**Kick-off: round robot vacuum cleaner**

Our customer supplies a large appliance manufacturer and faces price talks every year, so we will too. They need a robot vacuum cleaner for small homes, at the cheap end of the range. Cost matters more than features, and later savings must not need a new design. Volume is 100,000 a year.

**Use**
- It cleans hard floors and short carpet, in dust and hair, and finds its way back to the dock.
- It passes under furniture with 80 mm of room, and drives and turns in a 400 mm gap.
- It crosses 20 mm door sills and does not fall down stairs.
- It reaches dirt 25 mm outside its own outline, along skirting boards.
- It travels at 0.25 m/s or more, with at least 1,000 Pa of suction.
- It holds 0.4 litre or 0.15 kg of dirt.
- It runs 1.4 hours on one charge, at about 25 W.
- It notices furniture at no more than 5 N of push, anywhere on its front half.
- It weighs no more than 2.8 kg.
- The owner empties it and clears hair from it without tools.

**What it must fit**
- The customer's battery pack: 14.4 V, 2,600 mAh, 71 x 37 x 37 mm.
- Their 24 V charger, with a 5.5 x 2.1 mm plug.
- Their dock: two contacts 68 mm apart that press up from below, and 38 kHz infrared beams.
- Their range style: a round body, a glossy top and one lit start button in its centre.
- IEC 60335-2-2 for safety.

**Our shop**
We mould plastics and assemble by hand with electric screwdrivers. We have no two-material moulding, and every extra slide in a mould has to earn its place. Motors, cells and sensors are bought, from types that several makers offer.

# The design

Coordinates are in mm: z from the floor, y rearward from the body's centre, x to the side.

## What the brief sets

- I estimate 2.5 kg for the robot; with 0.15 kg of dirt that is 26 N.
- The pack holds 14.4 V x 2.6 Ah = 37.4 Wh. Over 1.4 h that allows 26.7 W for everything.
- If carpet drag is a fifth of the weight, each of two wheels pushes 2.6 N. At a 27 mm radius that is 0.07 N m.

## Fitting everything under 80 mm

**1. No turret.** A laser turret has to look over the lid. The body is 72 high, so only 8 would be left for it. Five infrared obstacle sensors, a bumper and a gyroscope do the steering instead. They cost less and map less well.

**2. The battery sets the height.** The belly is at 10 and its wall is 2.5, so the 37 mm pack ends at 49.5. Its bay's roof ends at 53.6. The button's well starts at 58, which leaves 4.4 for leads, and the button tops out at 72.

**3. Two drive wheels and a caster.** The wheels stand at x ±108, y 15, and the caster's roller runs 89 ahead of them. The body is 320 across. It turns about a point 15 behind its centre, so its front sweeps a radius of about 176, or 351 across.

## Wheels that drop without a tall suspension

**4. The gearcase is the suspension arm.** A vertical slide would need guides and a spring above the wheel. The tyre's top is at 54 and the housing's roof at 57, just under the shell, so there is no room. Instead the motor lies on the pivot and four spur stages run along a 50 mm arm. A 32° swing gives 25 mm of drop, and the motor's lead only twists.

**5. Reduction 63:1** (three stages of 36/12 and one of 28/12).
- A 6,700 rpm motor gives 106 rpm, or 0.30 m/s.
- The drive is rated at 0.15 N m against the 0.07 needed.
- At the 0.5 N m limit the last mesh carries 0.5 / 0.0098 = 51 N on a 4.5 mm face. With form factors of 0.33 to 0.4 that is 40 to 50 MPa. Acetal bears this in a stall but not continuously, so the motor's bridge limits the current.

**6. A soft spring.** It pulls about 10.7 N on a 17.6 mm lever, so it presses the wheel down with 10.7 x 17.6 / 49.3 = 3.8 N. Traction adds 35.5 / 49.3 = 0.72 N per newton. At the rated 5.6 N of traction the total is 7.8 N, just under the 8 N or more that I estimate each wheel carries. Beyond about 5.8 N of traction the arm starts to lift the body; a stiffer spring would do so earlier. So thin a margin can't rest on an estimate: the wheels' load must be worked out from the centre of gravity before the spring is settled.

## Sills against obstacles

**7. The bumper has a stepped apron.** The visible band starts at z 33, so low objects would pass under it. An apron 160 wide steps back beneath it, with edges at 27.5, 22 and 16. The lowest edge decides what counts as a sill. At a 20 mm step only 7 mm of the wheel's radius is left below the axle, and a larger wheel does not fit under the shell. I therefore set the edge at 16 and accept sills of about 15. Two skids beside the caster and two ahead of the guard ride up the sill. For 20 mm sills the edge must rise above 20 and the wheels must grow. All 8 mm of height left would allow a radius of 27 + 8 / 2 = 31, in proportion good for 15 x 31 / 27 = 17. For 20 it takes 27 x 20 / 15 = 36, a tyre 72 high. Housing, shell and lid, now about 9 above the tyre, must then lie flatter and fit into less than 8; a test must show whether that is enough.

**8. Two paddles with light gates.** One sensor in the middle could not tell left from right. Each paddle's spring (0.33 N/mm, shortened by 5.3) gives 1.7 N on a 16 mm lever, or 1.0 N at the shoe 27 mm out. Both together resist with 2.1 N at rest and 3.0 N after the full 4 mm. The bumper is a black polycarbonate that passes infrared. The paddles are carbon-black acetal, which blocks it at the gates.

**9. Four cliff sensors.** The front pair looks down 57 ahead of the caster's roller. At 0.3 m/s that leaves 0.19 s to stop. A switch above each arm's pivot reports a dropped wheel. Two more cliff sensors must look down behind the wheels, beside the bin; their room there has to be found.

## Picking up dirt on 25 W

**10. A driven roller helps the air.** Suction alone would need a stronger fan, and 5 W more cuts the run to 37.4 / 30 = 1.25 h. The roller is 142 long and turns at 1,200 rpm (8,400 / 7). Its bristles reach 1.5 below the floor line and bend there.

**11. Side brushes for the edges.** They turn at 150 rpm and reach 71.5 from (±98, -68), which is about 31 past the rim diagonally ahead, but only 9.5 past the body's widest point. Inward they reach x 26.5, well inside the roller's path. The missing 25 - 9.5 = 15.5 must come from longer bristles and an axis further out, in shares to be worked out around wheel, caster and the outer cliff sensor, which must move.

**12. The fan sits behind the filter.** The roller throws dirt up a ramp into the bin at the rear. Air leaves through a filter in the bin's lid, crosses a duct to the blower and exits through the rear band. A fan ahead of the bin would have to pass hair and grit. Foam gaskets 4 thick seal the bin, and a sprung latch holds it against them.

## Few moulds, many copies

**13. Shared parts answer the price talks.** Fifteen moulded gears come from seven moulds. One gearcase serves both wheels, and one double gear serves the wheels and the roller. Two sizes of thread-forming screw serve every screwed joint in plastic.

**14. One deck carries every module.** The chassis is a 2.5 mm deck with ribs. Chassis and hatch surround the battery, so both are flame-retardant PC-ABS V0.

## Making

- **Injection moulded:** chassis, bottom cover, duct and shell in PC-ABS; lid, bumper and bin in PC; gearcases and wheel housings in PA6-GF30, for stiffness at pins and bearings; gears, paddles and latch in acetal. Walls are mostly 2 to 2.5, with 0.6 to 1° of draft, and 3° where mould halves shut on each other.
- **Tyres and bumper strip:** separate soft mouldings, stretched on and glued on, because we have no two-material moulding.
- **Extruded and cut:** roller core and blades.
- **Headed:** axles and caster stem.
- **Die cut:** foam, felt and flat rubber.
- **Other metal parts:** coiled springs, stamped charge pads and a ground roller shaft.
- **Bought:** five brushed motors, blower, battery, bearings, bushes, pins, bristles, filter, switches and sensors. Second makers for motors, cells and sensors have yet to be named.

## Assembly and service

1. Build and grease the two wheel arms, two side gearboxes and the roller gearbox.
2. Lay the arms in the chassis, screw on their housings, hook in the springs and set in the drop switches.
3. From below, fit side gearboxes, fan, cleaning head and caster.
4. From above, fit cliff sensors, paddles, charging socket and duct. Snap in the battery's contacts from below, then fit the main board from above.
5. Push on the bumper, screw in its retaining strip and close the bottom cover. Most leads run above the deck to keyed plugs; those of the button and the charge pads have a loop of slack.
6. Slide in the bin and fit the top shell with six screws from below. The bin can also go in later, since the shell presses its latch down.
7. Fit battery, hatch, roller, guard and side brushes.

The owner pulls out the bin, the snapped guard with the roller behind it, the caster's roller and the side brushes by hand; the battery takes two screws. With a screw in each side brush, the owner would need a screwdriver whenever hair winds onto it. The brush therefore snaps onto a split spindle, whose two barbs catch by 0.2 each. I estimate 10 N to bend each half that far, so with friction a pull of 2 x 10 x 1.5 = 30 N frees the brush; its grip has to be tested. The barbs cost the spindle's mould two slides, but they save 2 x 100,000 = 200,000 screws a year.

## Check against the brief

| Target | Verdict |
|---|---|
| Under 80 mm | Met: 72 |
| 400 mm gap | Met: 351 when turning; the bristles bend |
| 20 mm sills | **Missed:** about 15, still to be tested |
| Stairs | **Missed in part:** no sensor looks down at the rear; going forwards, 0.19 s to stop, to be tested |
| 25 mm past the outline | **Missed in part:** about 31 diagonally ahead, but 9.5 past the widest point along a wall |
| 0.25 m/s | Met: 0.30 at rated motor speed |
| 1,000 Pa | To be tested: the blower is rated 1,200, before duct losses |
| 0.4 l, 0.15 kg | To be tested: estimated 0.45 l |
| 1.4 h | To be tested: 37.4 / 25 = 1.5 h; carpet draws more |
| 5 N push | **Missed in part:** low furniture beside the apron, and undersides between 55 and 72; elsewhere 3.0 N from the springs; to be tested at the bumper's ends |
| 2.8 kg | Estimated 2.5; to be weighed |
| No tools for bin and hair | Met: bin, roller, caster's roller and side brushes come off by hand; the brushes' grip is to be tested |
| Pack, charger, dock | Met: bay 71.8 x 37.8 x 39.1, socket 5.5 x 2.1, and pads 68 apart; finding the dock with four 38 kHz receivers is to be tested |
| Range style | Met: round, polished lid, lit button in the centre |
| Hard floors, short carpet, hair | To be tested |
| IEC 60335-2-2 | To be tested |
| Low cost | Not costed; later savings that keep this design must be listed and priced too |

**Weak spots**
- Outside the apron's 160 mm, objects lower than 33 meet the belly before the bumper. The wheel encoders and the gyroscope must then notice. That may take the wheels' 2 x 5.6 = 11 N at rated torque, or more if the tyres grip, so the apron must run on to the bumper's ends, clear of the side brushes.
- Furniture with its underside between 55 and 72 clears the bumper and meets rim, lid, ring or button. The bumper needs an upper edge as high as the button.
- The exhaust is tightest where it passes the wheel. Its losses and the filter's must be worked out; 1,200 - 1,000 = 200 Pa is all they may take.
- The guard's window has no bars, so carpet tassels can wind onto the roller; the window must get bars.

## It can still back down the stairs

The model that follows has none of the changes asked for above. All hold up its release: the rear sensors because a falling robot can hurt someone, the others because the brief sets those targets.

design.py (build123d, millimetres) builds the pieces and their assembly, and ends with product, the parts list, where each made piece names the folder of its shop programs. Its other words: bodies: what moves as one, the first standing still; joins: how the copies of a body hold; joints: a tree, each at 0 in the pose drawn; after: joints that move first; stops: copies that meet at the end of a range; couples: gears, screws, belts and cables; followers: pushed along until they touch; rolls: how it runs on the floor; springs: their two ends; cables: drawn only; order: each copy with the way it comes from, and how far; show: about six seconds of the product at work; along: threaded on before the wire is fixed; limbs: a latch, tab or flap that bends as part of its piece; yearly: how many are made in a year; spec: the ratings, loads, sizes and flows of such a product; turn: leaves its place by turning; drives: what moves each axis; tools: tool points with their payload. Part 1 of 4:

FILE: design.py
"""Round robot vacuum cleaner. It drives towards -y, so its left side lies at +x."""

from functools import cache
from math import acos, asin, atan2, cos, degrees, hypot, pi, radians, sin, sqrt, tan

from build123d import *


SIDES = (1, -1)  # left, right
WALL, THIN, RIB = 2.5, 2, 1.5
DRAFT, SLIGHT, SHUT = 1, 0.6, 3  # degrees; the last where the mould's halves shut on each other
CORNER, ROOT = 1, 0.8  # radii of inside corners between walls, and at the roots of ribs and posts
GATE_SUNK = 0.8  # room for the stub of a gate
LEAD_IN, DRIVER_HOLE = 0.4, 7.4  # chamfer at a seat's mouth, and the way of a driver to a screw
BOSS, PILOT, CLEAR, PILOT_DEPTH = 6.4, 2.5, 3.2, 8.5  # for 2.9 mm thread-forming screws
SMALL_BOSS, SMALL_PILOT, SMALL_CLEAR = 4.8, 1.85, 2.4  # for 2.2 mm screws
WIDE_CLEAR, SMALL_WIDE_CLEAR = 3.6, 2.8  # ISO 273 coarse, where screws lie so far apart that two mouldings shrink differently

# The outside: band, rim, lid, ring and button
BODY_R, BAND_Z, SHOULDER_Z, REAR_BAND_TOP = 160, 33, 55, 53
RIM_R, RIM_UNDER, RIM_EDGE_Z, RIM_TOP, CATCH_R = 156, 55.3, 57.6, 61.2, 154.2  # the bumper slides under the rim's edge
LID_R, LID_APEX, LID_CURVE, LID_THICK, TAPE = 119, 70.1, 830, WALL, 0.1
LID_PAD = (7, 3.5)  # a flat under the lid's rear edge, where it is gated
SHELL_APEX, SHELL_RIB_Z, RIB_PITCH = LID_APEX - LID_THICK - TAPE, 57.3, 16
RING_R, RING_TOP, BUTTON_R, HEIGHT, LIGHT_D = 32, 71.3, 22.6, 72, 11
STRIP_LINE = [(0, 39.1), (102, 41.7), (131, 46.2), (141, 52)]  # x and z of the rubber strip; its ends stay under the band's top edge
STRIP_WIDE, STRIP_SUNK = 3, 0.8
LID_PEGS, LID_PEG_D, LID_PEG_HOLE = [(x, y) for x in (-80, 80) for y in (-48, 48)], 3, 4  # they only clock the lid, which its recess centres

# Under the button
WELL_FLOOR, BUTTON_BOARD_Z, BUTTON_BOARD_R, BUTTON_TRAVEL = 60, 61, 19, 1.3  # the switch closes at 0.6, so a press on the edge works too
BUTTON_FLANGE_Z, BUTTON_FLANGE, BUTTON_ROOF, SWITCH_HIGH = 66, 1.5, 70.2, 5
RING_FOOT, BUTTON_FLANGE_R, PIPE_FLANGE_R, PIPE_FLANGE_Z = 65, 28, 6.5, BUTTON_ROOF - 1.2
RING_SCREWS = [(28.3 * cos(radians(a)), 28.3 * sin(radians(a))) for a in (90, 210, 330)]
BUTTON_BOARD_SCREWS = [(-14, 0), (14, 0)]
BUTTON_SOCKET, BUTTON_LEAD_HOLE = (0, -13), (0, -26)

# Deck and belly: the belly ramps back under the band
DECK, DECK_TOP, DECK_R, DECK_Y = 35.5, 38, 150.5, 4.5
BOSS_TOP, BOSS_FOOT = 43, 30
BELLY_Z, BELLY_R, BELLY_Y, KNEE_Z, BELLY_WALL = 10, 126, 28, 28, WALL
FRONT_WALL_END, REAR_BAND_START, BAND_GROOVE = -56, 12.5, (BODY_R - 2 * WALL, BODY_R - WALL)
SHELL_POSTS = [(s * x, y) for x, y in ((62, -123), (125, -65.5), (109, 95)) for s in SIDES]
COVER_SCREWS = [(s * x, y) for x, y in ((38, -96), (118, 80)) for s in SIDES]
VENT_ANGLES, VENT_WIDE = [148.5 + 2.3 * k for k in range(7)], 4.8  # exhaust slots in the rear band
SKID_X, SKIDS = (23, 25.2), ([(-99, 11.5), (-82, 4), (-70, 4), (-56, 11.5)], [(-7, 10.5), (8.8, 5.8), (8.8, 10.5)])  # they lift caster and guard over a sill
# Ribs under the deck, as x and the ends in y, or y and the ends in x
DECK_RIB, RIB_BEND, NOSE_END = 2.2, 3, -99.5  # ahead of NOSE_END the ribs are low, and the apron slides under them
DECK_RIBS_ALONG = [(s * x, y0, y1) for x, y0, y1 in ((9, -137.5, -98), (18, -136.5, -90), (29.3, -124.5, -71.5), (48, -130, -54.5), (56, -127.5, -100.5)) for s in SIDES]
DECK_RIBS_ALONG += [(12, -12.5, 7.5), (76, -54, -14)]
DECK_RIBS_ACROSS = [(-124, -56.5, 56.5), (-114, -65, 65)]
DECK_RIBS_ACROSS += [(y, s * x0, s * x1) for y, x0, x1 in ((-104.5, 17.5, 78), (-86, 20, 48.5), (-72, 18, 48.5)) for s in SIDES]
WHEEL_WELL = [(97.3, -14.5), (97.3, 44.4), (140, 44.4)]  # dust walls inboard of and behind each wheel
BENT_RIBS = [[(-8, -14), (-8, 7), (28, 7), (28, -14)]] + [[(s * 105.6, 90), (s * 105.6, 70), (s * 129, 70)] for s in SIDES]
BENT_RIBS += [[(s * x, y) for x, y in [(start, WHEEL_WELL[0][1]), *WHEEL_WELL]] for s, start in zip(SIDES, (60, 78))]
TOP_RIBS = [(s * 9, -144.5, -64) for s in SIDES], [(y, -half, half) for y, half in ((-69, 52), (-91, 46), (-120, 20))]  # on the deck

# Bumper and paddles
BUMPER_END, BUMPER_TRAVEL, BUMPER_YAW, LIP_R = 8, 4, 1, 152  # a glancing hit swings it
RETAINER_Z, RETAINER_R, RETAINER_Y, RETAINER_END = 33.3, 152.9, 1.5, -9
RETAINER_FLAT = WALL + GATE_SUNK - BODY_R  # keeps the stub of its gate off the bumper
BRIDGE_Z = RETAINER_Z + THIN  # the screws' heads hide under bridges of the strip
BRIDGES = [(s * angle, reach) for angle, reach in ((10, 3.6), (29, 3.6), (78, 2.3)) for s in SIDES]  # where each lies, and how far it reaches inward
RETAINER_SCREWS = [(154.6 * sin(radians(angle)), -154.6 * cos(radians(angle))) for angle, _ in BRIDGES]
# The strip's apron steps back under the band, so that what is too high to climb moves the bumper: each riser's lower edge, and its setback
APRON, APRON_HALF = [(27.5, 14.5), (22, 29), (16, 44.5)], 80
TREAD_Z, TONGUE_X, TONGUE_Y, TONGUE_WEB_Y = APRON[0][0], (82, 95), -109, -123.5
GUIDE_PEGS, PEG_D = [(0, -136), (72, -118), (-72, -118)], 4
END_TONGUE_X, END_TONGUE_Y, YAW_SLIDE = 141.8, (-21.5, -10.5), 1.7  # with its middle so far back, the bumper swings until an end meets the rear band
BUMPER_RIB_ANGLES, BUMPER_BOSS = (15, 25, 52, 58, 64, 70), 4.6
PADDLE_X, PADDLE_Y, PADDLE_Z, PADDLE_HIGH, PADDLE_THICK = 48, -112, 41.2, 5, 2.6
PADDLE_TOP = PADDLE_Z + PADDLE_HIGH / 2 + 0.2  # of its post
NOSE_X, NOSE_Y = RETAINER_SCREWS[2][0], RETAINER_SCREWS[2][1] + BUMPER_BOSS / 2 - 0.1  # behind the bumper's second boss
FLAG_X, GATE_Y, PADDLE_SPRING_X, SEAT_Y = 24, -103, 64, -98

# Gears as module, teeth, profile shift and pressure angle; the slow stages have stout 25 degree teeth
PINION, WHEEL_GEAR = (0.5, 12, 0.3, 20), (0.5, 36, -0.3, 20)
LAST_PINION, AXLE_GEAR = (0.7, 12, 0.2, 25), (0.7, 28, -0.2, 25)
IDLER, ROLLER_GEAR = (0.7, 24, -0.2, 25), (0.7, 28, 0.2, 25)
SIDE_PINION, SIDE_GEAR = (0.5, 10, 0.3, 20), (0.5, 56, -0.3, 20)
FIRST_FACE, SIDE_FACE, LAST_FACE, WIDE_FACE = 2, 2.5, 3.5, 4.5  # the slower a gear, the wider its teeth
ROOT_FILLET, BACKLASH, PIN_D, PIN_SUNK = 0.3, 0.08, 2, 1.2  # the fillet in modules
PIN_SEAT = PIN_D + 0.04  # the pins are shut in between two blind seats
GEAR_LEVELS, FIRST_LONG, HEAD_LEVEL = (0.4, 2.8, 5.2, 9.1), 6.1, 0.2  # over the floor of the wheel's and of the roller's gearcase


def centres(a, b):
    return a[0] * (a[1] + b[1]) / 2


# Wheel modules
WHEEL_R, WHEEL_WIDE, WHEEL_X, WHEEL_Y, HUB_R, DROP = 27, 16, 108, 15, 23.5, 25
STAGE = centres(PINION, WHEEL_GEAR)
ARM = 3 * STAGE + centres(LAST_PINION, AXLE_GEAR)
ARM_SLOPE = degrees(asin((DECK - WHEEL_R) / ARM))
SWING = degrees(asin((DECK - WHEEL_R + DROP) / ARM)) - ARM_SLOPE
PIVOT_Y = WHEEL_Y - ARM * cos(radians(ARM_SLOPE))
CASE_X, CASE_R, CASE_DEEP, SLEEVE, TRUNNION_D = 119, 14, 14, 14, 7
ARM_INNER, ARM_OUTER = CASE_X - THIN, CASE_X + CASE_DEEP + 2 * THIN
CRADLES = [(ARM_INNER - SLEEVE + 1, ARM_INNER - 0.2, CASE_R + 0.15), (ARM_OUTER + 0.2, ARM_OUTER + 3.4, TRUNNION_D / 2 + 0.1)]  # from x to x, radius
ARM_PINS = [(k * STAGE, 0) for k in (1, 2, 3)]
ARM_SCREWS = [(x, s * 11.3) for x in (6, 43) for s in SIDES]
HORN, HORN_ANGLE, HORN_WIDE, STOP_LUG = 18, 110, 6.4, 16.9
SPRING_X, ANCHOR_Y, ANCHOR_Z, WHEEL_SPRING_D = CASE_X + CASE_DEEP + 1, 34, 51, 6.4
ANCHOR_EYE, EYE_D, WHEEL_WIRE = (ANCHOR_Y + 2.7, ANCHOR_Z), 2.2, 0.7
HOUSING_SCREWS = [(123, -55), (141.8, 4), (126, 36), (99, -17.5)]
AXLE_D, BUSH_D, BUSH_LONG, COLLAR_AF, AXLE_END_AF, AXLE_END = 5, 8, 4, 6, 4.2, -14
HUB_WEB, HUB_BOSS, TYRE_KEYS, TYRE_LUGS, TYRE_STRETCH = AXLE_END + CASE_X - WHEEL_X, 7.8, 8, 20, 0.45
KEY_HALF = THIN - HUB_WEB  # the keys end short of both sides of the wheel
AXLE_PLAY, AXLE_HEX, AXLE_COLLAR, AXLE_TIP, AXLE_TAPPED = 0.035, 7, (GEAR_LEVELS[3], CASE_DEEP - 0.2), CASE_DEEP + BUSH_LONG - 0.5, 5
# The drop switch is the sealed long-stroke kind with moulded-on leads: its plunger stands 3.2 proud, trips at 0.8 and bottoms at 2.1
DROP_SWITCH, DROP_SWITCH_X, DROP_SWITCH_Z = (5.3, 13.3, 6.5), 106.5, DECK + CASE_R + 1.6
DROP_SWITCH_TRAVEL, DROP_SWITCH_SPARE = 1.5, 0.6  # how far the sleeve presses it, and the stroke that is left
CAM_FLAT, CAM_PAST, CAM_SLOT = 12, 19, 4  # a flat on the sleeve: how far from the pivot, its degrees past full drop, and the slot at its thin end

# Motors as can diameter, length, boss, shaft, screw and the distance between the screws; a screw may enter a can by 2 mm only
WHEEL_MOTOR, ROLLER_MOTOR, SIDE_MOTOR = (24.4, 31, 6.4, 2, 3, 17), (27.7, 47, 10, 2.3, 2.5, 16), (24.4, 18.4, 6.2, 2, 2, 16)

# Side brushes
BRUSH_X, BRUSH_Y, BRUSH_TRAIN_ANGLE, BRUSH_REACH, BRUSH_SQUARE = 98, -68, 205, 71.5, 5
SIDE_STAGE = centres(SIDE_PINION, SIDE_GEAR)
SIDE_FLOOR, SIDE_CASE_R, SIDE_NOSE_R, SIDE_JOURNAL, SIDE_JOURNAL_Z = 28, 17, 12.5, 8, 21.3
SIDE_SCREWS, SIDE_EARS, SIDE_PIN_Z = [(-17.5, 0), (47.5, 0)], [(24, 19.5), (24, -19.5)], SIDE_FLOOR - 1.6
BRUSH_Z, BRUSH_TOP, BRUSH_END, BRUSH_SUNK, BRUSH_HUB_R = 13, 21, 13.3, 15, 6
TUFT_ANGLES, TUFT_SLOPE, TUFT_D, TUFT_ROOT = (-36, 36), 22, 2.6, (5.5, 17.5)
BRUSH_POSE = 11 * 360 / SIDE_GEAR[1]
DISH_R, DISH_TOP_R, DISH_Z = 33, 11, 22

# Cleaning head
ROLLER_Y, ROLLER_Z, CORE_HALF, CORE_R, CORE_SQUARE = 40, 18, 71, 9.5, 6
ROLLER_R, BLADE_R = ROLLER_Z + 1.5, ROLLER_Z + 1  # bristles and blades bend on the floor
SLOT_ROOT, SLOT_WIDE, SLOT_FOOT, SLOT_PLAY = 4.8, 2, (1.6, 3.2), 0.1  # T-slots for the blades and strip brushes
TUNNEL_R, TUNNEL_HALF, TUNNEL_Z, BULKHEAD_Y, HEAD_OPENING_X = 20, 78, 8.2, 65, 95.3
MOUTH, MOUTH_Z = (120, 18), 24.5
BEARING_D, BEARING_WIDE, BEARING_SUNK, SPIGOT = 9, 4, 0.4, 7  # a 684 ball bearing, and the caps' spigots
CAP_LONG, CAP_D, BLOCK, BLOCK_DEEP, SADDLE_END = 5, 14.8, 15, 6.5, -90.5
FELT_BORE, FELT, FELT_GAP = 8.4, 2, 1.7  # a felt washer is squeezed into the gap at each end of the roller
BLOCK_X = -CORE_HALF - CAP_LONG - FELT_GAP
SHAFT_D, SHAFT_OVER, SHAFT_HALF, SHAFT_CHAMFER = 4, 0.006, 76.5, 0.3
HEAD_SCREWS = [(-86, 24.5), (-86, 57), (25, 13.5), (87, 60)]
HEAD_TRAIN_ANGLE, HEAD_CASE_R, HEAD_CASE_DEEP, ROLLER_GEAR_Z = 32, 13.3, 9, 3.8
IDLER_AT = STAGE + centres(LAST_PINION, IDLER)
HEAD_TRAIN = IDLER_AT + centres(IDLER, ROLLER_GEAR)
HEAD_PINS = [(STAGE, 0), (IDLER_AT, 0)]
HEAD_EAR_Z, HEAD_JOURNAL_TOP = HEAD_CASE_DEEP - 3, ROLLER_GEAR_Z - 0.2
HEAD_JOURNAL, DRIVE_BEARING_D, DRIVE_BEARING_WIDE = 12, 18, 4  # a sealed 6701 ball bearing carries the roller gear
DRIVE_BEARING_Z = HEAD_JOURNAL_TOP - DRIVE_BEARING_WIDE
HEAD_EARS, HEAD_COVER_SCREWS = [(43.5, 19.8), (23, 17)], [(6, 10.8), (6, -10.8), (32.5, -10.8)]
GUARD_Z, GUARD_FRONT, FRONT_HOOK_X, REAR_HOOK_X, HOOK_WIDE, HOOK_WINDOW, CATCH_Z = 6, 10, 55, 69, 8, (7.4, 4), 20
GUARD_WINDOW, FENCE_X, FENCE_Z = 17.5, (73, 75.2), 3.5
LIP_Y, LIP_SIZE, LIP_SUNK = 60.2, (116, 10, 1.5), 4

# Air path and bin
FAN_AT, SCROLL_AT, SCROLL_R, FAN_Z, FAN_TOP, FAN_INLET_D = (-46, -18), (-44.8, -16), 29, 23, 39.5, 30
FAN_OUTLET_AT, FAN_OUTLET, FAN_LAND = (-75, 4), (24, 15), 3
FAN_EARS = [(SCROLL_AT[0] + 36.5 * cos(radians(a)), SCROLL_AT[1] + 36.5 * sin(radians(a))) for a in (45, 232, 285)]
GROMMET_Z, DUCT_Z, DUCT_TOP, DUCT_WALL, FOAM, BIN_FOAM = 28.5, 41.5, 52.8, 2.2, 3, 4
INTAKE = [(-54, -12), (-33, -27), (45, 56), (45, 70), (-45, 70), (-45, 58), (-54, 45)]
EXHAUST = [(-65, -4.5), (-60, 3), (-60, 60.5), (-105, 60.5), (-141, 93), (-165, 45), (-94, 45), (-94, -4.5)]
TROUGH = [(-84, 46.6), (-84, 60.2), (-105.1, 60.2), (-141.2, 92.8), (-165, 46.6)]  # deepens the exhaust where it passes the wheel
TROUGH_Z, TROUGH_FLOOR = DECK_TOP + 0.2, 39.8
SUMP_X, SUMP_Y, SUMP_RAMP_X, SUMP_FLOOR = (-128, -84.5), (47, 59.8), -112, 30  # there the trough opens into a hollow of the deck, which ramps up to the vent
DUCT_WEB = (-62, -50, 2, 44)  # joins the two channels
DUCT_SCREWS = [(4, -2), (-56, -49), (-108.2, 72.7)]
OUTLET, OUTLET_Z, SPOUT_HALF, SPOUT_Z = (90, 7), 47, 49.2, 39.6
BIN_HALF, BIN_FRONT, BIN_TOP, BIN_WALL, BIN_FOOT_R, RAIL, BIN_TRAVEL = 100, 67.5, 50.7, WALL, 147, 3, 96
BIN_BAY_X, RAIL_Z = BIN_HALF + 0.5, BIN_TOP - THIN - 0.1
BIN_OVERTRAVEL, TAKE_UP = 0.6, 12  # it can be pushed so far past its place, and the latch's tooth draws it in by a ramp of so many degrees
FLAP, FLAP_TOP, FLAP_SWING = (126, 26, 0.5), 39, 60  # glued above the mouth; the air lifts it, and it falls shut when the fan stops
LID_HOOK_Y, LID_HOOK_X, LID_HOOK, LID_BARB, LID_CATCH_Z = 100, 98, (1.5, 10), 0.7, 38.5  # the hook as thickness and width
FILTER, FILTER_Z, FILTER_FOAM, FILTER_GAP = (96, 40, 8), 36, 2.4, 1.65  # its foam edge is squeezed into the gap
FILTER_Y = BIN_FRONT + BIN_WALL + FLAP[2] + 0.3 + THIN + FILTER_GAP + FILTER[1] / 2
SHELF_Z, LATCH_Y, LATCH_SIZE, LATCH_TRAVEL, LATCH_ROOF, LEDGE_HALF = 36, 150.5, (20, 12), 3, 48, 8
LATCH_NOSE = 2.5  # a rib stands so far ahead of the tooth; its shallow ramp is the latch's lead-in

# Caster
CASTER_Y, TRAIL, CASTER_R, CASTER_WIDE, STEM_D = -81, 7, 12, 14, 4
CASTER_PIN, FORK_FOOT, FORK_HALF = 3, CASTER_R - 4, CASTER_WIDE / 2 + 0.3
CASTER_WELL_R, FORK_Z, SOCKET_Z, SOCKET_TOP = 22.5, 26, 31, 43
CASTER_BUSH_D, CASTER_FLANGE, STEM_PLAY = 8, (12, 2), 0.03  # a flanged sintered bush, ISO 2795
CHEEK, FINGER, FINGER_ROOT, PIN_BARB = 2.8, 1.4, 21, 0.5

# Electrics
BATTERY, BATTERY_AT, BAY_ROOF = (71, 37, 37), (24.5, -33.5), 51.6
BAY = (BATTERY[0] + 7.2, BATTERY[1] + 7.2)
BATTERY_PLAY = 0.4  # between the pack and each rib of its bay
HATCH_SCREWS, HATCH_EAR, HATCH_SEAT, HATCH_SUNK = [(-20.5, -47), (69.5, -21)], 5, 14.8, 13
CONTACTS_AT, CONTACTS, BATTERY_TOP = (-2.5, -42), (13, 8), BELLY_Z + BELLY_WALL + BATTERY[2]
CLIFF_SENSORS, CLIFF_SIZE, CLIFF_EAR, CLIFF_DEEP, CLIFF_FLANGE = [(34, -131), (106, -90)], (14, 7), 11, 7.5, 1.6
PADS, PAD_SIZE, PAD_THICK, PAD_TAB, PAD_LEG_Y = [(s * 34, -76) for s in SIDES], (15, 18), 0.4, 6, 9.7
PAD_CORNER, PAD_FOLD = 1.5, 3
SWITCH_AT, SWITCH_Z, SWITCH_DEEP, JACK_ANGLE, JACK_R, JACK_Z = (118, 56), 19.5, 17.1, 28, 157.8, 46
BUZZER_AT, SOUND_HOLE = (-52, -100.5), 5
BOARD_Z, BOARD_THICK, BOARD_REAR = 47, 1.6, -76  # 20 mm stay free for the plugs, up to the battery's bay
BOARD_HALF = [(10, -141), (24, -139), (24, -122), (39, -122), (39, -135.5), (56, -129.5), (56, -118), (78, -118), (101, -100), (95, -92), (79.5, -92), (76, -98), (58, -98), (54, -92), (54, BOARD_REAR)]
BOARD_SCREWS = [(s * x, y) for x, y in ((46, -92), (15, -128)) for s in SIDES]
EYE_ANGLES, EYE_R, EYE_ASIDE = (0, 20, -20, 38, -38), 138, 5.3  # infrared obstacle sensors: a lamp to one side, a receiver to the other
FINS, FIN_THICK, FIN_REACH = (EYE_ASIDE - 2.8, EYE_ASIDE + 2.8), 1.6, (141.5, 152.6)
FIN_FLOOR_R = FIN_REACH[1] + 0.1  # the deck runs out under the middle fins, and the mould is gated there
BEACON_ANGLES = (5.5, -5.5, 43.5, -43.5)  # receivers of the dock's beams; the middle eye's fins part the front pair's views
REAR_SOCKETS = {"right wheel": -44, "fan": -29.8, "right pad": -20.6, "battery": -8.5, "switch": 4.5, "roller": 14.5, "jack": 23, "left pad": 31, "left wheel": 44}
SOCKET_PEGS, SOCKET_PEG_D = [(REAR_SOCKETS[name], BOARD_REAR - 4.6) for name in ("battery", "switch")], 3  # Micro-Fit 3.0 headers
BRUSH_SOCKET, CLIFF_SOCKETS = (29, -91), [(34, -122), (85, -92)]  # on the left; the right ones are their mirror images
KEY_SOCKET = (-13, -100.5)  # for the button board's lead
PH_PITCH, XH_PITCH, GH_PITCH = 2, 2.5, 1.25  # JST plugs; the rear PH and XH sockets and the button lead's have pin 1 at +x
LEAD_Y, LEAD_SLOT = -61, 6.6
LEAD_SLOTS = [(-36, -22), (28, 36)]  # from x to x; the plugs of the fan and the charge pads pass through them


def level(z):
    return Plane.XY.offset(z)


def both(points):
    return [(s * x, y) for s in SIDES for x, y in points]


def dome(apex, r):
    """The point at radius r on a sphere of the lid's curvature."""
    return r, apex - LID_CURVE + sqrt(LID_CURVE**2 - r**2)


def patch(x0, x1, y0, y1, radius=0.3, mode=Mode.ADD):
    """A rounded rectangle between four edges."""
    with Locations(((x0 + x1) / 2, (y0 + y1) / 2)):
        RectangleRounded(abs(x1 - x0), abs(y1 - y0), radius, mode=mode)


def bosses(points, z0, z1, d=BOSS, mode=Mode.ADD):
    """Round posts that taper from z0 to z1."""
    with BuildSketch(level(z0)) as rounds:
        with Locations(*points):
            Circle(d / 2)
    extrude(rounds.sketch, z1 - z0, taper=SLIGHT, mode=mode)


def holes(points, z0, z1, d):
    """Straight holes, formed by core pins."""
    with BuildSketch(level(z0)) as rounds:
        with Locations(*points):
            Circle(d / 2)
    extrude(rounds.sketch, z1 - z0, mode=Mode.SUBTRACT)


def pilots(points, mouth, floor, d=PILOT):
    """Deep holes, which narrow towards their floor so that the core pins come out."""
    bosses(points, mouth, floor, d, Mode.SUBTRACT)


def lead_ins(points, mouth, d, opens):
    """Chamfers at the mouths of holes that open upward (1) or downward (-1)."""
    with Locations(*[Pos(x, y, mouth) * Rot(90 + 90 * opens, 0, 0) for x, y in points]):
        Cone(d / 2 + LEAD_IN, d / 2 - LEAD_IN, 2 * LEAD_IN, align=(Align.CENTER, Align.CENTER, Align.MIN), mode=Mode.SUBTRACT)


def strips(along, crosswise, thick):
    """The plan of straight ribs: each at an x between two y, or at a y between two x."""
    half = thick / 2
    for edges in [(x - half, x + half, y0, y1) for x, y0, y1 in along] + [(x0, x1, y - half, y + half) for y, x0, x1 in crosswise]:
        patch(*edges, 0.45)


def ribs(along, crosswise, z0, z1, thick=RIB):
    """Straight ribs that taper from z0 to z1."""
    for lines in ((along, []), ([], crosswise)):
        if any(lines):
            with BuildSketch(level(z0)) as plan:
                strips(*lines, thick)
            extrude(plan.sketch, z1 - z0, taper=SLIGHT)


def walls(plan, z0, z1, mode=Mode.ADD, lean=SLIGHT):
    """A plan drawn from z0 to z1, with draft on all its sides."""
    prisms = [Solid.extrude(face.moved(Pos(0, 0, z0)), (0, 0, z1 - z0)) for face in plan.faces()]
    root = Plane((0, 0, z0), z_dir=(0, 0, z1 - z0))
    add([prism.draft(prism.faces().filter_by(lambda face: abs(face.normal_at().Z) < 0.5), root, lean) for prism in prisms], mode=mode)


def pocket(plan, mouth, floor, radius=CORNER, lean=SLIGHT):
    """A hollow that narrows towards its floor, which it meets with a radius."""
    with BuildPart() as room:
        walls(plan, mouth, floor, lean=lean)
        fillet(room.edges().filter_by_position(Axis.Z, floor, floor), radius)
    add(room.part, mode=Mode.SUBTRACT)


def posts(points, z0, z1, d=BOSS, radius=ROOT):
    """Round posts that taper from z0 to z1, with a radius at the root."""
    foot, tip = d / 2 + radius * tan(radians(45 - SLIGHT / 2)), (d / 2 - abs(z1 - z0) * tan(radians(SLIGHT)), z1)
    with BuildPart() as post:
        with BuildSketch(Plane.XZ):
            with BuildLine():
                flank = Line(tip, Vector(d / 2, z0) + (Vector(tip) - (d / 2, z0)).normalized() * (foot - d / 2))
                TangentArc(flank @ 1, (foot, z0), tangent=flank % 1)
                Polyline((foot, z0), (0, z0), (0, z1), tip)
            make_face()
        revolve(axis=Axis.Z)
    add([Pos(x, y) * post.part for x, y in points])


def kinks(plan):
    """The corners of a plan that have no radius yet."""
    found = []
    for wire in plan.wires():
        edges = wire.order_edges()
        found += [after @ 0 for before, after in zip(edges[-1:] + edges[:-1], edges) if (before % 1).get_angle(after % 0) > 1]
    return plan.vertices().filter_by(lambda vertex: any((Vector(vertex) - point).length < 0.001 for point in found))


def inside_corners(part, z=None, hollow=False):
    """The edges along which two faces meet in a sharp inside corner, or will once a hollow is cut; with z, those at that height."""
    normals, found = {}, ShapeList()
    for face in part.faces():
        for edge in face.edges() if z is None else face.edges().filter_by(lambda edge: all(abs((edge @ t).Z - z) < 0.001 for t in (0, 0.5, 1))):
            normal = face.normal_at(edge @ 0.5)
            if edge in normals and normal.cross(normals[edge]).dot(edge % 0.5) * (1 if hollow else -1) > 0.5:
                found.append(edge)
            normals[edge] = normal
    return found


def across(profile, x0, x1, z0, z1, mode=Mode.ADD, lean=SLIGHT):
    """A side profile in y and z, drawn from x0 to x1; its flanks lean in from z0 to z1."""
    with BuildPart() as form:
        extrude(profile.moved(Plane.YZ.offset(x0 - 1).location), x1 - x0 + 2, dir=(1, 0, 0))
        with BuildSketch(level(z0)):
            patch(x0, x1, -BODY_R, BODY_R, 1)
        extrude(amount=z1 - z0, taper=lean, mode=Mode.INTERSECT)
    add(form.part, mode=mode)


def disc(y, z, r):
    with BuildSketch() as profile:
        with Locations((y, z)):
            Circle(r)
    return profile.sketch


def on(place, points):
    """Where points of a module's own plan lie in the robot's plan."""
    return [tuple((place * Pos(*point)).position)[:2] for point in points]


def arm_at(s):
    """A wheel arm's frame: x from the pivot to the axle, z outward from the gearcase's floor."""
    slope = radians(ARM_SLOPE)
    return Plane((s * CASE_X, PIVOT_Y, DECK), x_dir=(0, cos(slope), -sin(slope)), z_dir=(s, 0, 0)).location


def side_at(s):
    """A side gearbox's frame: x from the brush to the motor."""
    return Pos(s * BRUSH_X, BRUSH_Y) * Rot(0, 0, 90 + s * (BRUSH_TRAIN_ANGLE - 90))


def head_at():
    """The roller gearbox's frame: x from the motor to the roller, z outward from its floor."""
    way = Vector(0, cos(radians(HEAD_TRAIN_ANGLE)), -sin(radians(HEAD_TRAIN_ANGLE)))
    return Plane(Vector(TUNNEL_HALF + 2 * THIN, ROLLER_Y, ROLLER_Z) - way * HEAD_TRAIN, x_dir=way, z_dir=(1, 0, 0)).location


def facing(angle):
    """A frame whose x points outward, so many degrees to the left of straight ahead."""
    return Rot(0, 0, angle - 90)


def cliff_places():
    """Each sensor lies along the rim, its ear towards the middle."""
    return [Pos(x, y) * Rot(0, 0, degrees(atan2(y - DECK_Y, x)) + (-90 if x > 0 else 90)) for x, y in both(CLIFF_SENSORS)]


SEAL_PLANE = Plane((0, BULKHEAD_Y, TUNNEL_Z), x_dir=(-1, 0, 0), z_dir=(0, cos(radians(SLIGHT)), sin(radians(SLIGHT))))
FLAP_PLANE = Plane((0, BIN_FRONT + BIN_WALL, BIN_TOP), x_dir=SEAL_PLANE.x_dir, z_dir=SEAL_PLANE.z_dir)


# ---- Top: lid, shell, ring and button


def make_lid():
    with BuildPart() as lid:
        with BuildSketch(Plane.XZ) as section:
            with BuildLine():
                top = ThreePointArc(*[dome(LID_APEX, r) for r in (RING_R + 0.15, 75, LID_R)])
                under = ThreePointArc(*[dome(LID_APEX - LID_THICK, r) for r in (RING_R + 0.1, 75, LID_R)])
                Line(top @ 0, under @ 0)
                Line(top @ 1, under @ 1)
            make_face()
            fillet(section.vertices().group_by(Axis.X)[-1].sort_by(Axis.Y)[-1], 0.5)
        revolve(axis=Axis.Z)
        seat = dome(SHELL_APEX, hypot(*LID_PEGS[0]))[1]
        bosses(LID_PEGS, seat + 0.8, seat - 2, LID_PEG_D)
        with BuildSketch(level(dome(LID_APEX - LID_THICK, LID_R)[1])):
            patch(-LID_PAD[0] / 2, LID_PAD[0] / 2, LID_R - LID_PAD[1], BODY_R, 0.5)
            Circle(LID_R, mode=Mode.INTERSECT)
        extrude(amount=1)
    return lid.part


def under_shell():
    """The room beneath the top shell, up to the middle of its wall."""
    with BuildPart() as room:
        with BuildSketch(Plane.XZ):
            with BuildLine():
                crown = ThreePointArc(*[dome(SHELL_APEX - 1, r) for r in (RING_R + 1.2, 75, LID_R + 1.2)])
                Polyline(crown @ 1, (LID_R + 1.3, RIM_TOP - 1.2), (RIM_R - 1.2, RIM_UNDER + 1), (RIM_R - 1, DECK),
                         (0, DECK), (0, WELL_FLOOR - 1), (RING_R + 1.1, WELL_FLOOR - 1), crown @ 0)
            make_face()
        revolve(axis=Axis.Z)
    return room.part


def make_top_shell():
    floor_under, step_r = WELL_FLOOR - THIN, LID_R + WALL
    bay_front, grid = BIN_FRONT + 4, [(k + 0.5) * RIB_PITCH for k in range(-6, 6)]
    with BuildPart() as shell:
        ribs([(x, -LID_R, bay_front) for x in grid], [(y, -LID_R, LID_R) for y in grid if y < BIN_FRONT], SHELL_APEX, SHELL_RIB_Z, THIN)
        bosses([(0, 0)], SHELL_RIB_Z - 1, HEIGHT, 2 * RING_R + 4, Mode.SUBTRACT)
        ribs([(x, bay_front, BODY_R) for x in grid], [(bay_front + k * RIB_PITCH, -BIN_HALF + 1, BIN_HALF - 1) for k in range(4)], SHELL_APEX, REAR_BAND_TOP, 1.7)  # the next two hold the bin down
        ribs([(s * (BIN_HALF + 1.4), BIN_FRONT + 8, 112) for s in SIDES], [], RIM_TOP, BIN_TOP + 0.3)
        bosses(SHELL_POSTS, RIM_TOP, DECK_TOP, BOSS + 0.2)
        add(under_shell(), mode=Mode.INTERSECT)
        with BuildSketch(Plane.XZ):
            with BuildLine():
                top = ThreePointArc(*[dome(SHELL_APEX, r) for r in (RING_R + 0.2, 75, LID_R + 0.2)])
                under = ThreePointArc(*[dome(SHELL_APEX - WALL, r) for r in (RING_R + 2.4, 75, step_r)])
                Line(top @ 1, (LID_R + 0.25, RIM_TOP))
                rim = RadiusArc((LID_R + 0.25, RIM_TOP), (RIM_R - 1, RIM_EDGE_Z), LID_CURVE)
                edge = TangentArc(rim @ 1, (RIM_R, RIM_EDGE_Z - 1.1), tangent=rim % 1)
                Polyline(edge @ 1, (RIM_R, RIM_UNDER), (RIM_R - 2, RIM_UNDER), (step_r + 0.1, RIM_TOP - WALL), under @ 1)
                Polyline(under @ 0, (RING_R + 2.3, floor_under), (0, floor_under), (0, WELL_FLOOR), (RING_R + 0.1, WELL_FLOOR), top @ 0)
            make_face()
        revolve(axis=Axis.Z)
        with BuildSketch(level(REAR_BAND_TOP)):  # rear shoulder, which also catches the bin's latch
            Circle(BODY_R - 0.3)
            Circle(CATCH_R, mode=Mode.SUBTRACT)
            patch(-2 * BODY_R, 2 * BODY_R, -2 * BODY_R, REAR_BAND_START, mode=Mode.SUBTRACT)
        extrude(amount=RIM_UNDER - REAR_BAND_TOP)
        with BuildSketch(Plane.XZ.rotated((0, 0, VENT_ANGLES[0]))):  # a lip that backs the vent's bars
            patch(BODY_R - WALL - 2.1, BODY_R - WALL, REAR_BAND_TOP - 1.2, REAR_BAND_TOP + 1)
        revolve(axis=Axis.Z, revolution_arc=VENT_ANGLES[-1] - VENT_ANGLES[0] - 0.5)
        with BuildSketch(level(SHOULDER_Z)):  # relief over the wheel housings
            for s in SIDES:
                patch(s * 95, s * (step_r + 1), -43, 30, 2)
        extrude(amount=SHELL_RIB_Z - SHOULDER_Z, taper=DRAFT, mode=Mode.SUBTRACT)
        with BuildSketch(level(SHOULDER_Z)):  # these seats keep the drop switches in their pockets
            with Locations(*both([(DROP_SWITCH_X, PIVOT_Y)])):
                RectangleRounded(DROP_SWITCH[0] + 1.6, DROP_SWITCH[1] + 1.6, 0.8)
        extrude(amount=DROP_SWITCH_Z + DROP_SWITCH[2] + 0.1 - SHOULDER_Z, taper=DRAFT, mode=Mode.SUBTRACT)
        bosses(BUTTON_BOARD_SCREWS, WELL_FLOOR, BUTTON_BOARD_Z, SMALL_BOSS)
        bosses(BUTTON_BOARD_SCREWS, floor_under, floor_under - 2, SMALL_BOSS)
        with BuildSketch(level(WELL_FLOOR)):  # the button's stops
            with PolarLocations(23, 3):
                Circle(1.3)
        extrude(amount=BUTTON_FLANGE_Z - BUTTON_TRAVEL - WELL_FLOOR, taper=DRAFT)
        holes(BUTTON_BOARD_SCREWS, SHOULDER_Z, BUTTON_BOARD_Z, SMALL_PILOT)
        holes(RING_SCREWS, SHOULDER_Z, WELL_FLOOR, SMALL_CLEAR)
        holes([BUTTON_LEAD_HOLE], SHOULDER_Z, WELL_FLOOR, 9)
        holes(LID_PEGS, SHOULDER_Z, HEIGHT, LID_PEG_HOLE)
        with BuildSketch(level(dome(LID_APEX - LID_THICK, LID_R)[1] - GATE_SUNK)):  # under the lid, pockets take the stubs of its gate and the ring's
            patch(-LID_PAD[0] / 2 - 1, LID_PAD[0] / 2 + 1, LID_R - LID_PAD[1] - 0.5, BODY_R, 1)
            Circle(LID_R + 0.2, mode=Mode.INTERSECT)
        extrude(amount=WALL, mode=Mode.SUBTRACT)
        with BuildSketch(level(RING_FOOT - 0.5)):
            patch(-2.5, 2.5, -RING_R - GATE_SUNK, 2 - RING_R, 0.5)
        extrude(amount=HEIGHT - RING_FOOT, taper=-DRAFT, mode=Mode.SUBTRACT)
        pilots(SHELL_POSTS, DECK_TOP, DECK_TOP + 16)
    return shell.part


def make_ring():
    edge_z, lip_z, bore = dome(LID_APEX, RING_R)[1] + 0.2, BUTTON_FLANGE_Z + BUTTON_FLANGE, BUTTON_R + 0.2
    with BuildPart() as ring:
        with BuildSketch(Plane.XZ):
            with BuildLine():
                crown = RadiusArc((bore + 0.1, RING_TOP), (RING_R - 0.1, edge_z), 30)
                Polyline(crown @ 1, (RING_R, RING_FOOT), (RING_R - 1.7, RING_FOOT), (RING_R - 1.8, edge_z - 1.5),
                         (bore + 1.9, RING_TOP - 2), (bore + 1.8, lip_z), (bore, lip_z), crown @ 0)
            make_face()
        revolve(axis=Axis.Z)
        bosses(RING_SCREWS, edge_z - 0.3, WELL_FLOOR, SMALL_BOSS)
        pilots(RING_SCREWS, WELL_FLOOR, edge_z - 1, SMALL_PILOT)
    return ring.part


def make_button():
    with BuildPart() as button:
        with BuildSketch(level(BUTTON_FLANGE_Z)):
            Circle(BUTTON_R)
        extrude(amount=HEIGHT - BUTTON_FLANGE_Z, taper=DRAFT)
        fillet(button.edges().group_by(Axis.Z)[-1], 0.6)
        with BuildSketch(level(BUTTON_FLANGE_Z)):  # the flange's notches ride on the ring's bosses
            Circle(BUTTON_FLANGE_R)
            with Locations(*RING_SCREWS):
                Circle(SMALL_BOSS / 2 + 0.2, mode=Mode.SUBTRACT)
        extrude(amount=BUTTON_FLANGE)
        bosses([(0, 0)], BUTTON_FLANGE_Z, BUTTON_ROOF, 2 * BUTTON_R - 3.6, Mode.SUBTRACT)
        holes([(0, 0)], BUTTON_ROOF, HEIGHT, LIGHT_D + 0.1)
    return button.part


def make_light_pipe():
    tip = BUTTON_BOARD_Z + BOARD_THICK + SWITCH_HIGH
    with BuildPart() as pipe:
        with BuildSketch(Plane.XZ):
            Polygon((0, tip), (1.3, tip), (1.5, PIPE_FLANGE_Z), (PIPE_FLANGE_R, PIPE_FLANGE_Z), (PIPE_FLANGE_R, BUTTON_ROOF),
                    (LIGHT_D / 2, BUTTON_ROOF), (LIGHT_D / 2, HEIGHT), (0, HEIGHT), align=None)
        revolve(axis=Axis.Z)
    return pipe.part


# ---- Bumper


def strip_front():
    """The rubber strip as seen from ahead: level in the middle, swept up at both ends."""
    with BuildSketch() as band:
        with BuildLine() as line:
            middle = ThreePointArc((-STRIP_LINE[1][0], STRIP_LINE[1][1]), *STRIP_LINE[:2])
            rise = TangentArc(*STRIP_LINE[1:3], tangent=middle % 1)
            end = TangentArc(*STRIP_LINE[2:], tangent=rise % 1)
            mirror([rise, end], Plane.YZ)
        SlotArc(line.wire(), STRIP_WIDE)
    return band.sketch.moved(Plane.XZ.location)


def make_bumper_strip():
    with BuildPart() as strip:
        with BuildSketch(level(BAND_Z)):
            Circle(BODY_R + 0.6)
            Circle(BODY_R - STRIP_SUNK, mode=Mode.SUBTRACT)
        extrude(amount=SHOULDER_Z - BAND_Z)
        extrude(strip_front(), BODY_R + 5, dir=(0, -1, 0), mode=Mode.INTERSECT)
    return strip.part


def retainer_places():
    return [Pos(x, y) * Rot(0, 0, degrees(atan2(y, x))) for x, y in RETAINER_SCREWS]


def make_bumper():
    lean = (SHOULDER_Z - BAND_Z) * tan(radians(SLIGHT))
    inner, lip_z = BODY_R - WALL, SHOULDER_Z - THIN
    with BuildPart() as bumper:
        with BuildSketch(Plane.XZ) as section:
            Polygon((inner, BAND_Z), (BODY_R, BAND_Z), (BODY_R - lean, SHOULDER_Z), (LIP_R, SHOULDER_Z), (LIP_R, lip_z), (inner - lean, lip_z), align=None)
            fillet(section.vertices().group_by(Axis.Y)[-1].sort_by(Axis.X)[-1], 1.2)
        revolve(axis=Axis.Z)
        with BuildSketch(level(BAND_Z)):
            patch(-2 * BODY_R, 2 * BODY_R, -2 * BODY_R, BUMPER_END, 2)
        extrude(amount=SHOULDER_Z - BAND_Z, taper=SHUT, mode=Mode.INTERSECT)
        with BuildSketch(level(lip_z + 0.5)):
            with Locations(*retainer_places()):
                Circle(BUMPER_BOSS / 2)
                patch(0, 3.6, -1, 1)
        extrude(amount=BRIDGE_Z + THIN - lip_z - 0.5, taper=SLIGHT)
        with BuildSketch(level(lip_z + 0.5)):
            with Locations(*[Rot(0, 0, s * angle - 90) for angle in BUMPER_RIB_ANGLES for s in SIDES]):
                patch(LIP_R + 1, inner + 0.8, -RIB / 2, RIB / 2)
        extrude(amount=BRIDGE_Z - lip_z - 0.5, taper=SLIGHT)
        pilots(RETAINER_SCREWS, BRIDGE_Z + THIN, BRIDGE_Z + 10, SMALL_PILOT)
        add(make_bumper_strip(), mode=Mode.SUBTRACT)
    return bumper.part


def apron_form(skin=0.0):
    """The apron's stepped outer form, or what lies that far inside it."""
    top, foot = RETAINER_Z + THIN, APRON[-1][0]
    with BuildPart() as form:
        for z, setback in APRON:
            with BuildSketch(level(top)):
                with Locations((0, setback)):
                    Circle(BODY_R - skin)
            extrude(amount=(z + skin if z > foot else z - skin) - top, taper=SLIGHT)
        if not skin:
            with BuildSketch(level(top)):
                Circle(RETAINER_R + 2)
            extrude(amount=-THIN)
        with BuildSketch(level(top)):
            patch(-APRON_HALF, APRON_HALF, -BODY_R, BRUSH_Y, 2)
        extrude(amount=BELLY_Z - top, taper=SHUT, mode=Mode.INTERSECT)
    return form.part


def apron():
    with BuildPart() as steps:
        add(apron_form())
        add(apron_form(THIN), mode=Mode.SUBTRACT)
        fillet(inside_corners(steps.part, APRON[1][0]) + inside_corners(steps.part, APRON[1][0] + THIN), CORNER)
        with BuildSketch(level(TREAD_Z)):
            for (x, y), play in zip(GUIDE_PEGS, (1.4, 0.4, 0.4)):  # the slots end the travel both ways; the middle one leaves room to swing
                with Locations((x, y - BUMPER_TRAVEL / 2)):
                    RectangleRounded(PEG_D + play, PEG_D + BUMPER_TRAVEL + 0.04, 1.8)
            with Locations(*[Pos(0, -BUMPER_TRAVEL / 2) * place for place in cliff_places()[::2]]):  # windows of the front cliff sensors
                RectangleRounded(CLIFF_SIZE[0] + 3, CLIFF_SIZE[1] + BUMPER_TRAVEL - 0.8, 2)
            with Locations(*SHELL_POSTS[:2]):
                Circle(DRIVER_HOLE / 2)
        extrude(amount=THIN, mode=Mode.SUBTRACT)
    return steps.part


def make_retaining_strip():
    with BuildPart() as strip:
        with BuildSketch(level(RETAINER_Z)):
            Circle(BODY_R)
            with Locations((0, RETAINER_Y)):
                Circle(RETAINER_R, mode=Mode.SUBTRACT)
            for s in SIDES:
                patch(s * TONGUE_X[0], s * TONGUE_X[1], -BODY_R, TONGUE_Y, 3)
                patch(s * (APRON_HALF - 1), s * (TONGUE_X[0] + 1), -BODY_R, TONGUE_WEB_Y)
                patch(s * END_TONGUE_X, s * BODY_R, *END_TONGUE_Y, 1)
            Circle(BODY_R - WALL - 0.2, mode=Mode.INTERSECT)
            patch(-BODY_R, BODY_R, RETAINER_FLAT, RETAINER_END, mode=Mode.INTERSECT)
        extrude(amount=THIN)
        add(apron())
        with BuildSketch(level(RETAINER_Z)):
            for place, (_, reach) in zip(retainer_places(), BRIDGES):
                with Locations(place):
                    patch(-reach, 2.4, -5, 5)
        extrude(amount=2 * THIN, taper=DRAFT)
        with BuildSketch(level(RETAINER_Z)):
            with Locations(*retainer_places()):
                patch(-2.4, 4, -2.4, 2.4)
        extrude(amount=THIN, mode=Mode.SUBTRACT)
        holes(RETAINER_SCREWS, BRIDGE_Z, BRIDGE_Z + THIN, SMALL_WIDE_CLEAR)
        with BuildSketch(level(RETAINER_Z)):  # hooks behind the bottom cover's rim keep the bumper's ends from being pulled outward
            for s in SIDES:
                patch(s * END_TONGUE_X, s * (END_TONGUE_X + 1.8), END_TONGUE_Y[0] + 1.5, END_TONGUE_Y[1] - 1.5)
        extrude(amount=-THIN)
    return strip.part


def make_paddle():
    """The flat shoe on its nose takes the bumper's push squarely; the flag on the tail stands in a light gate."""
    half, nose, tip, tail = PADDLE_THICK / 2, NOSE_X - PADDLE_X, NOSE_Y - PADDLE_Y, FLAG_X - PADDLE_X
    flag, heel = GATE_Y - PADDLE_Y + 0.9, tip + PADDLE_THICK
    with BuildPart() as paddle:
        with BuildSketch():
            Polygon((tail - 0.7, flag), (tail - 0.7, -half), (nose - 4, -half), (nose - half, -4), (nose - half, heel + 2), (nose - 5.5, heel - 0.6), (nose - 5.5, tip),
                    (nose + half + 0.5, tip), (nose + half, heel + 2), (nose + half, half), (tail + 0.7, half), (tail + 0.7, flag), align=None)
        extrude(amount=PADDLE_HIGH / 2, both=True, taper=SLIGHT)
        for s in SIDES:
            bosses([(0, 0)], 0, s * PADDLE_HIGH / 2, 8.8)
        with BuildSketch(Plane.XZ):
            with Locations((PADDLE_SPRING_X - PADDLE_X, 0)):
                Circle(1.8)
        extrude(amount=-4)
        holes([(0, 0)], -PADDLE_HIGH, PADDLE_HIGH, SMALL_BOSS + 0.25)
    return paddle.part


# ---- Chassis and bottom cover


def side_outline(grow=0.0):
    """The plan of a side gearbox."""
    with BuildSketch() as plan:
        SlotCenterPoint((SIDE_STAGE / 2, 0), (SIDE_STAGE, 0), 2 * (SIDE_CASE_R + grow))
        SlotCenterPoint((1.5 * SIDE_STAGE, 0), (2 * SIDE_STAGE, 0), 2 * (SIDE_NOSE_R + grow))
    return plan.sketch


def scroll_outline(grow=0.0):
    """The plan of the fan: its scroll and the outlet on its tangent."""
    with BuildSketch() as plan:
        with Locations(SCROLL_AT):
            Circle(SCROLL_R + grow)
        (x, y), (long, wide) = FAN_OUTLET_AT, [size / 2 + FAN_LAND + grow for size in FAN_OUTLET]
        patch(x - long, SCROLL_AT[0] + grow, y - wide, y + wide, 2)
    return plan.sketch


def sump(grow=0.0):
    """The hollow in the deck under the exhaust's trough."""
    (x0, x1), (y0, y1), floor = SUMP_X, SUMP_Y, SUMP_FLOOR - grow
    with BuildPart() as form:
        with BuildSketch(Plane.XZ):
            Polygon((x0 - 2.2 * grow, DECK_TOP), (SUMP_RAMP_X - 0.2 * grow, floor), (0, floor), (0, DECK_TOP), align=None)
        extrude(amount=-BODY_R)
        with BuildSketch(level(DECK_TOP)):
            patch(-BODY_R, x1 + grow, y0 - grow, y1 + grow, 2.5 + grow)
        extrude(amount=floor - DECK_TOP - 1, taper=SLIGHT, mode=Mode.INTERSECT)
        if not grow:
            fillet([edge for edge in inside_corners(form.part, hollow=True) if edge.center().Z < DECK_TOP - 1], CORNER)
    return form.part

def deck_plan():
    """The deck's outline and its openings."""
    with BuildSketch() as plan:
        Circle(BODY_R - 1)
        patch(-2 * BODY_R, 2 * BODY_R, -2 * BODY_R, REAR_BAND_START + 0.5, mode=Mode.SUBTRACT)
        with Locations((0, DECK_Y)):
            Circle(DECK_R)
        patch(-FINS[1] - 1, FINS[1] + 1, -FIN_FLOOR_R, -EYE_R, 0.5)
        patch(-BIN_BAY_X - 1, BIN_BAY_X + 1, BULKHEAD_Y - 1, 2 * BODY_R, mode=Mode.SUBTRACT)
        patch(-TUNNEL_HALF - WALL, TUNNEL_HALF + WALL, ROLLER_Y - TUNNEL_R - WALL, BODY_R, mode=Mode.SUBTRACT)
        patch(TUNNEL_HALF, HEAD_OPENING_X, 0, 56, 1, mode=Mode.SUBTRACT)
        patch(30, HEAD_OPENING_X, -10.8, ROLLER_Y, 1, mode=Mode.SUBTRACT)
        add(scroll_outline(0.8), mode=Mode.SUBTRACT)
        for s in SIDES:
            patch(s * 90, s * 96, BULKHEAD_Y - THIN, BIN_FRONT - BIN_OVERTRAVEL + 0.1, 1)  # the bin's stops
            patch(s * 99, s * (ARM_INNER + 1), WHEEL_Y - WHEEL_R - 1, WHEEL_Y + WHEEL_R + 1, 1, mode=Mode.SUBTRACT)
            patch(s * (ARM_INNER - 0.2), s * (ARM_OUTER + 0.2), PIVOT_Y - CASE_R - 0.5, WHEEL_Y + 14.5, mode=Mode.SUBTRACT)
            patch(s * ARM_INNER, s * (ARM_OUTER + 1.8), WHEEL_Y - 6.5, WHEEL_Y + 6.5, mode=Mode.SUBTRACT)
            patch(s * 78, s * ARM_INNER, PIVOT_Y - CASE_R - 0.15, PIVOT_Y + CASE_R + 0.15, mode=Mode.SUBTRACT)
            patch(s * ARM_OUTER, s * (ARM_OUTER + 3.4), PIVOT_Y - TRUNNION_D / 2 - 0.1, PIVOT_Y + TRUNNION_D / 2 + 0.1, mode=Mode.SUBTRACT)
            add(side_outline(0.25).moved(side_at(s)), mode=Mode.SUBTRACT)
            with Locations(*on(side_at(s), SIDE_SCREWS)):
                Circle(3.2, mode=Mode.SUBTRACT)
        with Locations(*cliff_places()):
            RectangleRounded(CLIFF_SIZE[0] + 0.3, CLIFF_SIZE[1] + 0.3, 0.5, mode=Mode.SUBTRACT)
        for x0, x1 in LEAD_SLOTS:
            patch(x0, x1, LEAD_Y - LEAD_SLOT / 2, LEAD_Y + LEAD_SLOT / 2, 1, mode=Mode.SUBTRACT)
        with Locations(SWITCH_AT):
            RectangleRounded(14, 10, 2, mode=Mode.SUBTRACT)
        with Locations(BUZZER_AT):
            Circle(SOUND_HOLE / 2, mode=Mode.SUBTRACT)
    return plan.sketch


def bay_plan():
    with BuildSketch() as plan:
        with Locations(BATTERY_AT):
            RectangleRounded(*BAY, 4)
    return plan.sketch


def rail_plan():
    """The walls of the bin's bay; those at its sides are the rails."""
    with BuildSketch() as plan:
        for s in SIDES:
            patch(s * BIN_BAY_X, s * (BIN_BAY_X + WALL), BULKHEAD_Y - THIN, BODY_R, 1)
            patch(s * (TUNNEL_HALF + WALL), s * (BIN_BAY_X + 2), BULKHEAD_Y - THIN, BULKHEAD_Y, 0.6)
        fillet(kinks(plan.sketch_local), CORNER)
    return plan.sketch


def rim_wall(r, root, top, foot=DECK):
    """A round wall on the deck's edge. It tapers upward from `root`, and its inner side meets the deck's top with a radius."""
    inner, ledge = r - WALL, r - WALL - ROOT - 0.1
    lean, low = [(z - root) * tan(radians(SLIGHT)) for z in (top, DECK_TOP)]
    skirt = [(inner, DECK), (inner, foot)] if foot < DECK else []
    with BuildPart() as wall:
        with BuildSketch(Plane.XZ) as section:
            Polygon((r, foot), (r, root), (r - lean, top), (inner + lean, top), (inner + low, DECK_TOP), (ledge, DECK_TOP), (ledge, DECK), *skirt, align=None)
            fillet(section.vertices().filter_by_position(Axis.X, inner - 0.1, inner + 0.1).filter_by_position(Axis.Y, DECK_TOP - 1, DECK_TOP + 1), ROOT)
        revolve(axis=Axis.Z)
    return wall.part


def deck_ribs():
    """Ribs, dust walls, the caster's well and the battery's bay hang under the deck as one web; its tips follow the belly."""
    with BuildPart() as web:
        with BuildSketch(mode=Mode.PRIVATE) as plan:
            strips(DECK_RIBS_ALONG, DECK_RIBS_ACROSS, DECK_RIB)
            for points in BENT_RIBS:
                with BuildLine(mode=Mode.PRIVATE) as line:
                    FilletPolyline(*points, radius=RIB_BEND)
                SlotArc(line.wire(), DECK_RIB)
            add(bay_plan())
            with Locations((0, CASTER_Y)):
                Circle(CASTER_WELL_R + 1)
                Circle(CASTER_WELL_R + 1 - DECK_RIB, mode=Mode.SUBTRACT)
            fillet(kinks(plan.sketch_local), CORNER)
        walls(plan.sketch_local, DECK, BELLY_Z)
        add(belly(BELLY_WALL + 1), mode=Mode.INTERSECT)
        with BuildSketch(level(BOSS_FOOT)):
            patch(-BODY_R, BODY_R, -BODY_R, NOSE_END)
            with Locations((0, CASTER_Y)):
                Circle(CASTER_WELL_R + 2.5, mode=Mode.SUBTRACT)
        extrude(amount=BELLY_Z - BOSS_FOOT, taper=-SLIGHT, mode=Mode.SUBTRACT)
        walls(bay_plan(), DECK, BELLY_Z + BELLY_WALL)
    return web.part


def deck():
    """The deck with its ribs and its loaded posts; their roots are rounded before the openings are cut."""
    with BuildPart() as plate:
        with BuildSketch(level(DECK)):
            Circle(2 * BODY_R)
        extrude(amount=DECK_TOP - DECK)
        add([deck_ribs(), sump(THIN)])
        walls(rail_plan(), DECK, RAIL_Z)
        with BuildSketch(mode=Mode.PRIVATE) as plan:
            strips(*TOP_RIBS, THIN)
            fillet(kinks(plan.sketch_local), CORNER)
        walls(plan.sketch_local, DECK_TOP, BOSS_TOP - 1.3)
        walls(bay_plan(), DECK_TOP, BAY_ROOF + THIN)
        along_sump = inside_corners(plate.part).filter_by_position(Axis.Y, SUMP_Y[0] - THIN, SUMP_Y[0]).filter_by_position(Axis.X, *SUMP_X)
        fillet(inside_corners(plate.part, DECK) + inside_corners(plate.part, DECK_TOP) + along_sump, ROOT)
        posts(HEAD_SCREWS, DECK, TUNNEL_Z + THIN, BOSS + 0.4)
        posts(HATCH_SCREWS, DECK, HATCH_SEAT, BOSS + 0.4)
        posts([(0, CASTER_Y)], DECK, SOCKET_Z + CASTER_FLANGE[1], CASTER_BUSH_D + 2 * WALL)
        posts([(0, CASTER_Y)], DECK_TOP, SOCKET_TOP - 0.3, CASTER_BUSH_D + 2 * WALL)
        extrude(deck_plan(), HEIGHT, dir=(0, 0, 1), mode=Mode.INTERSECT)
    return plate.part
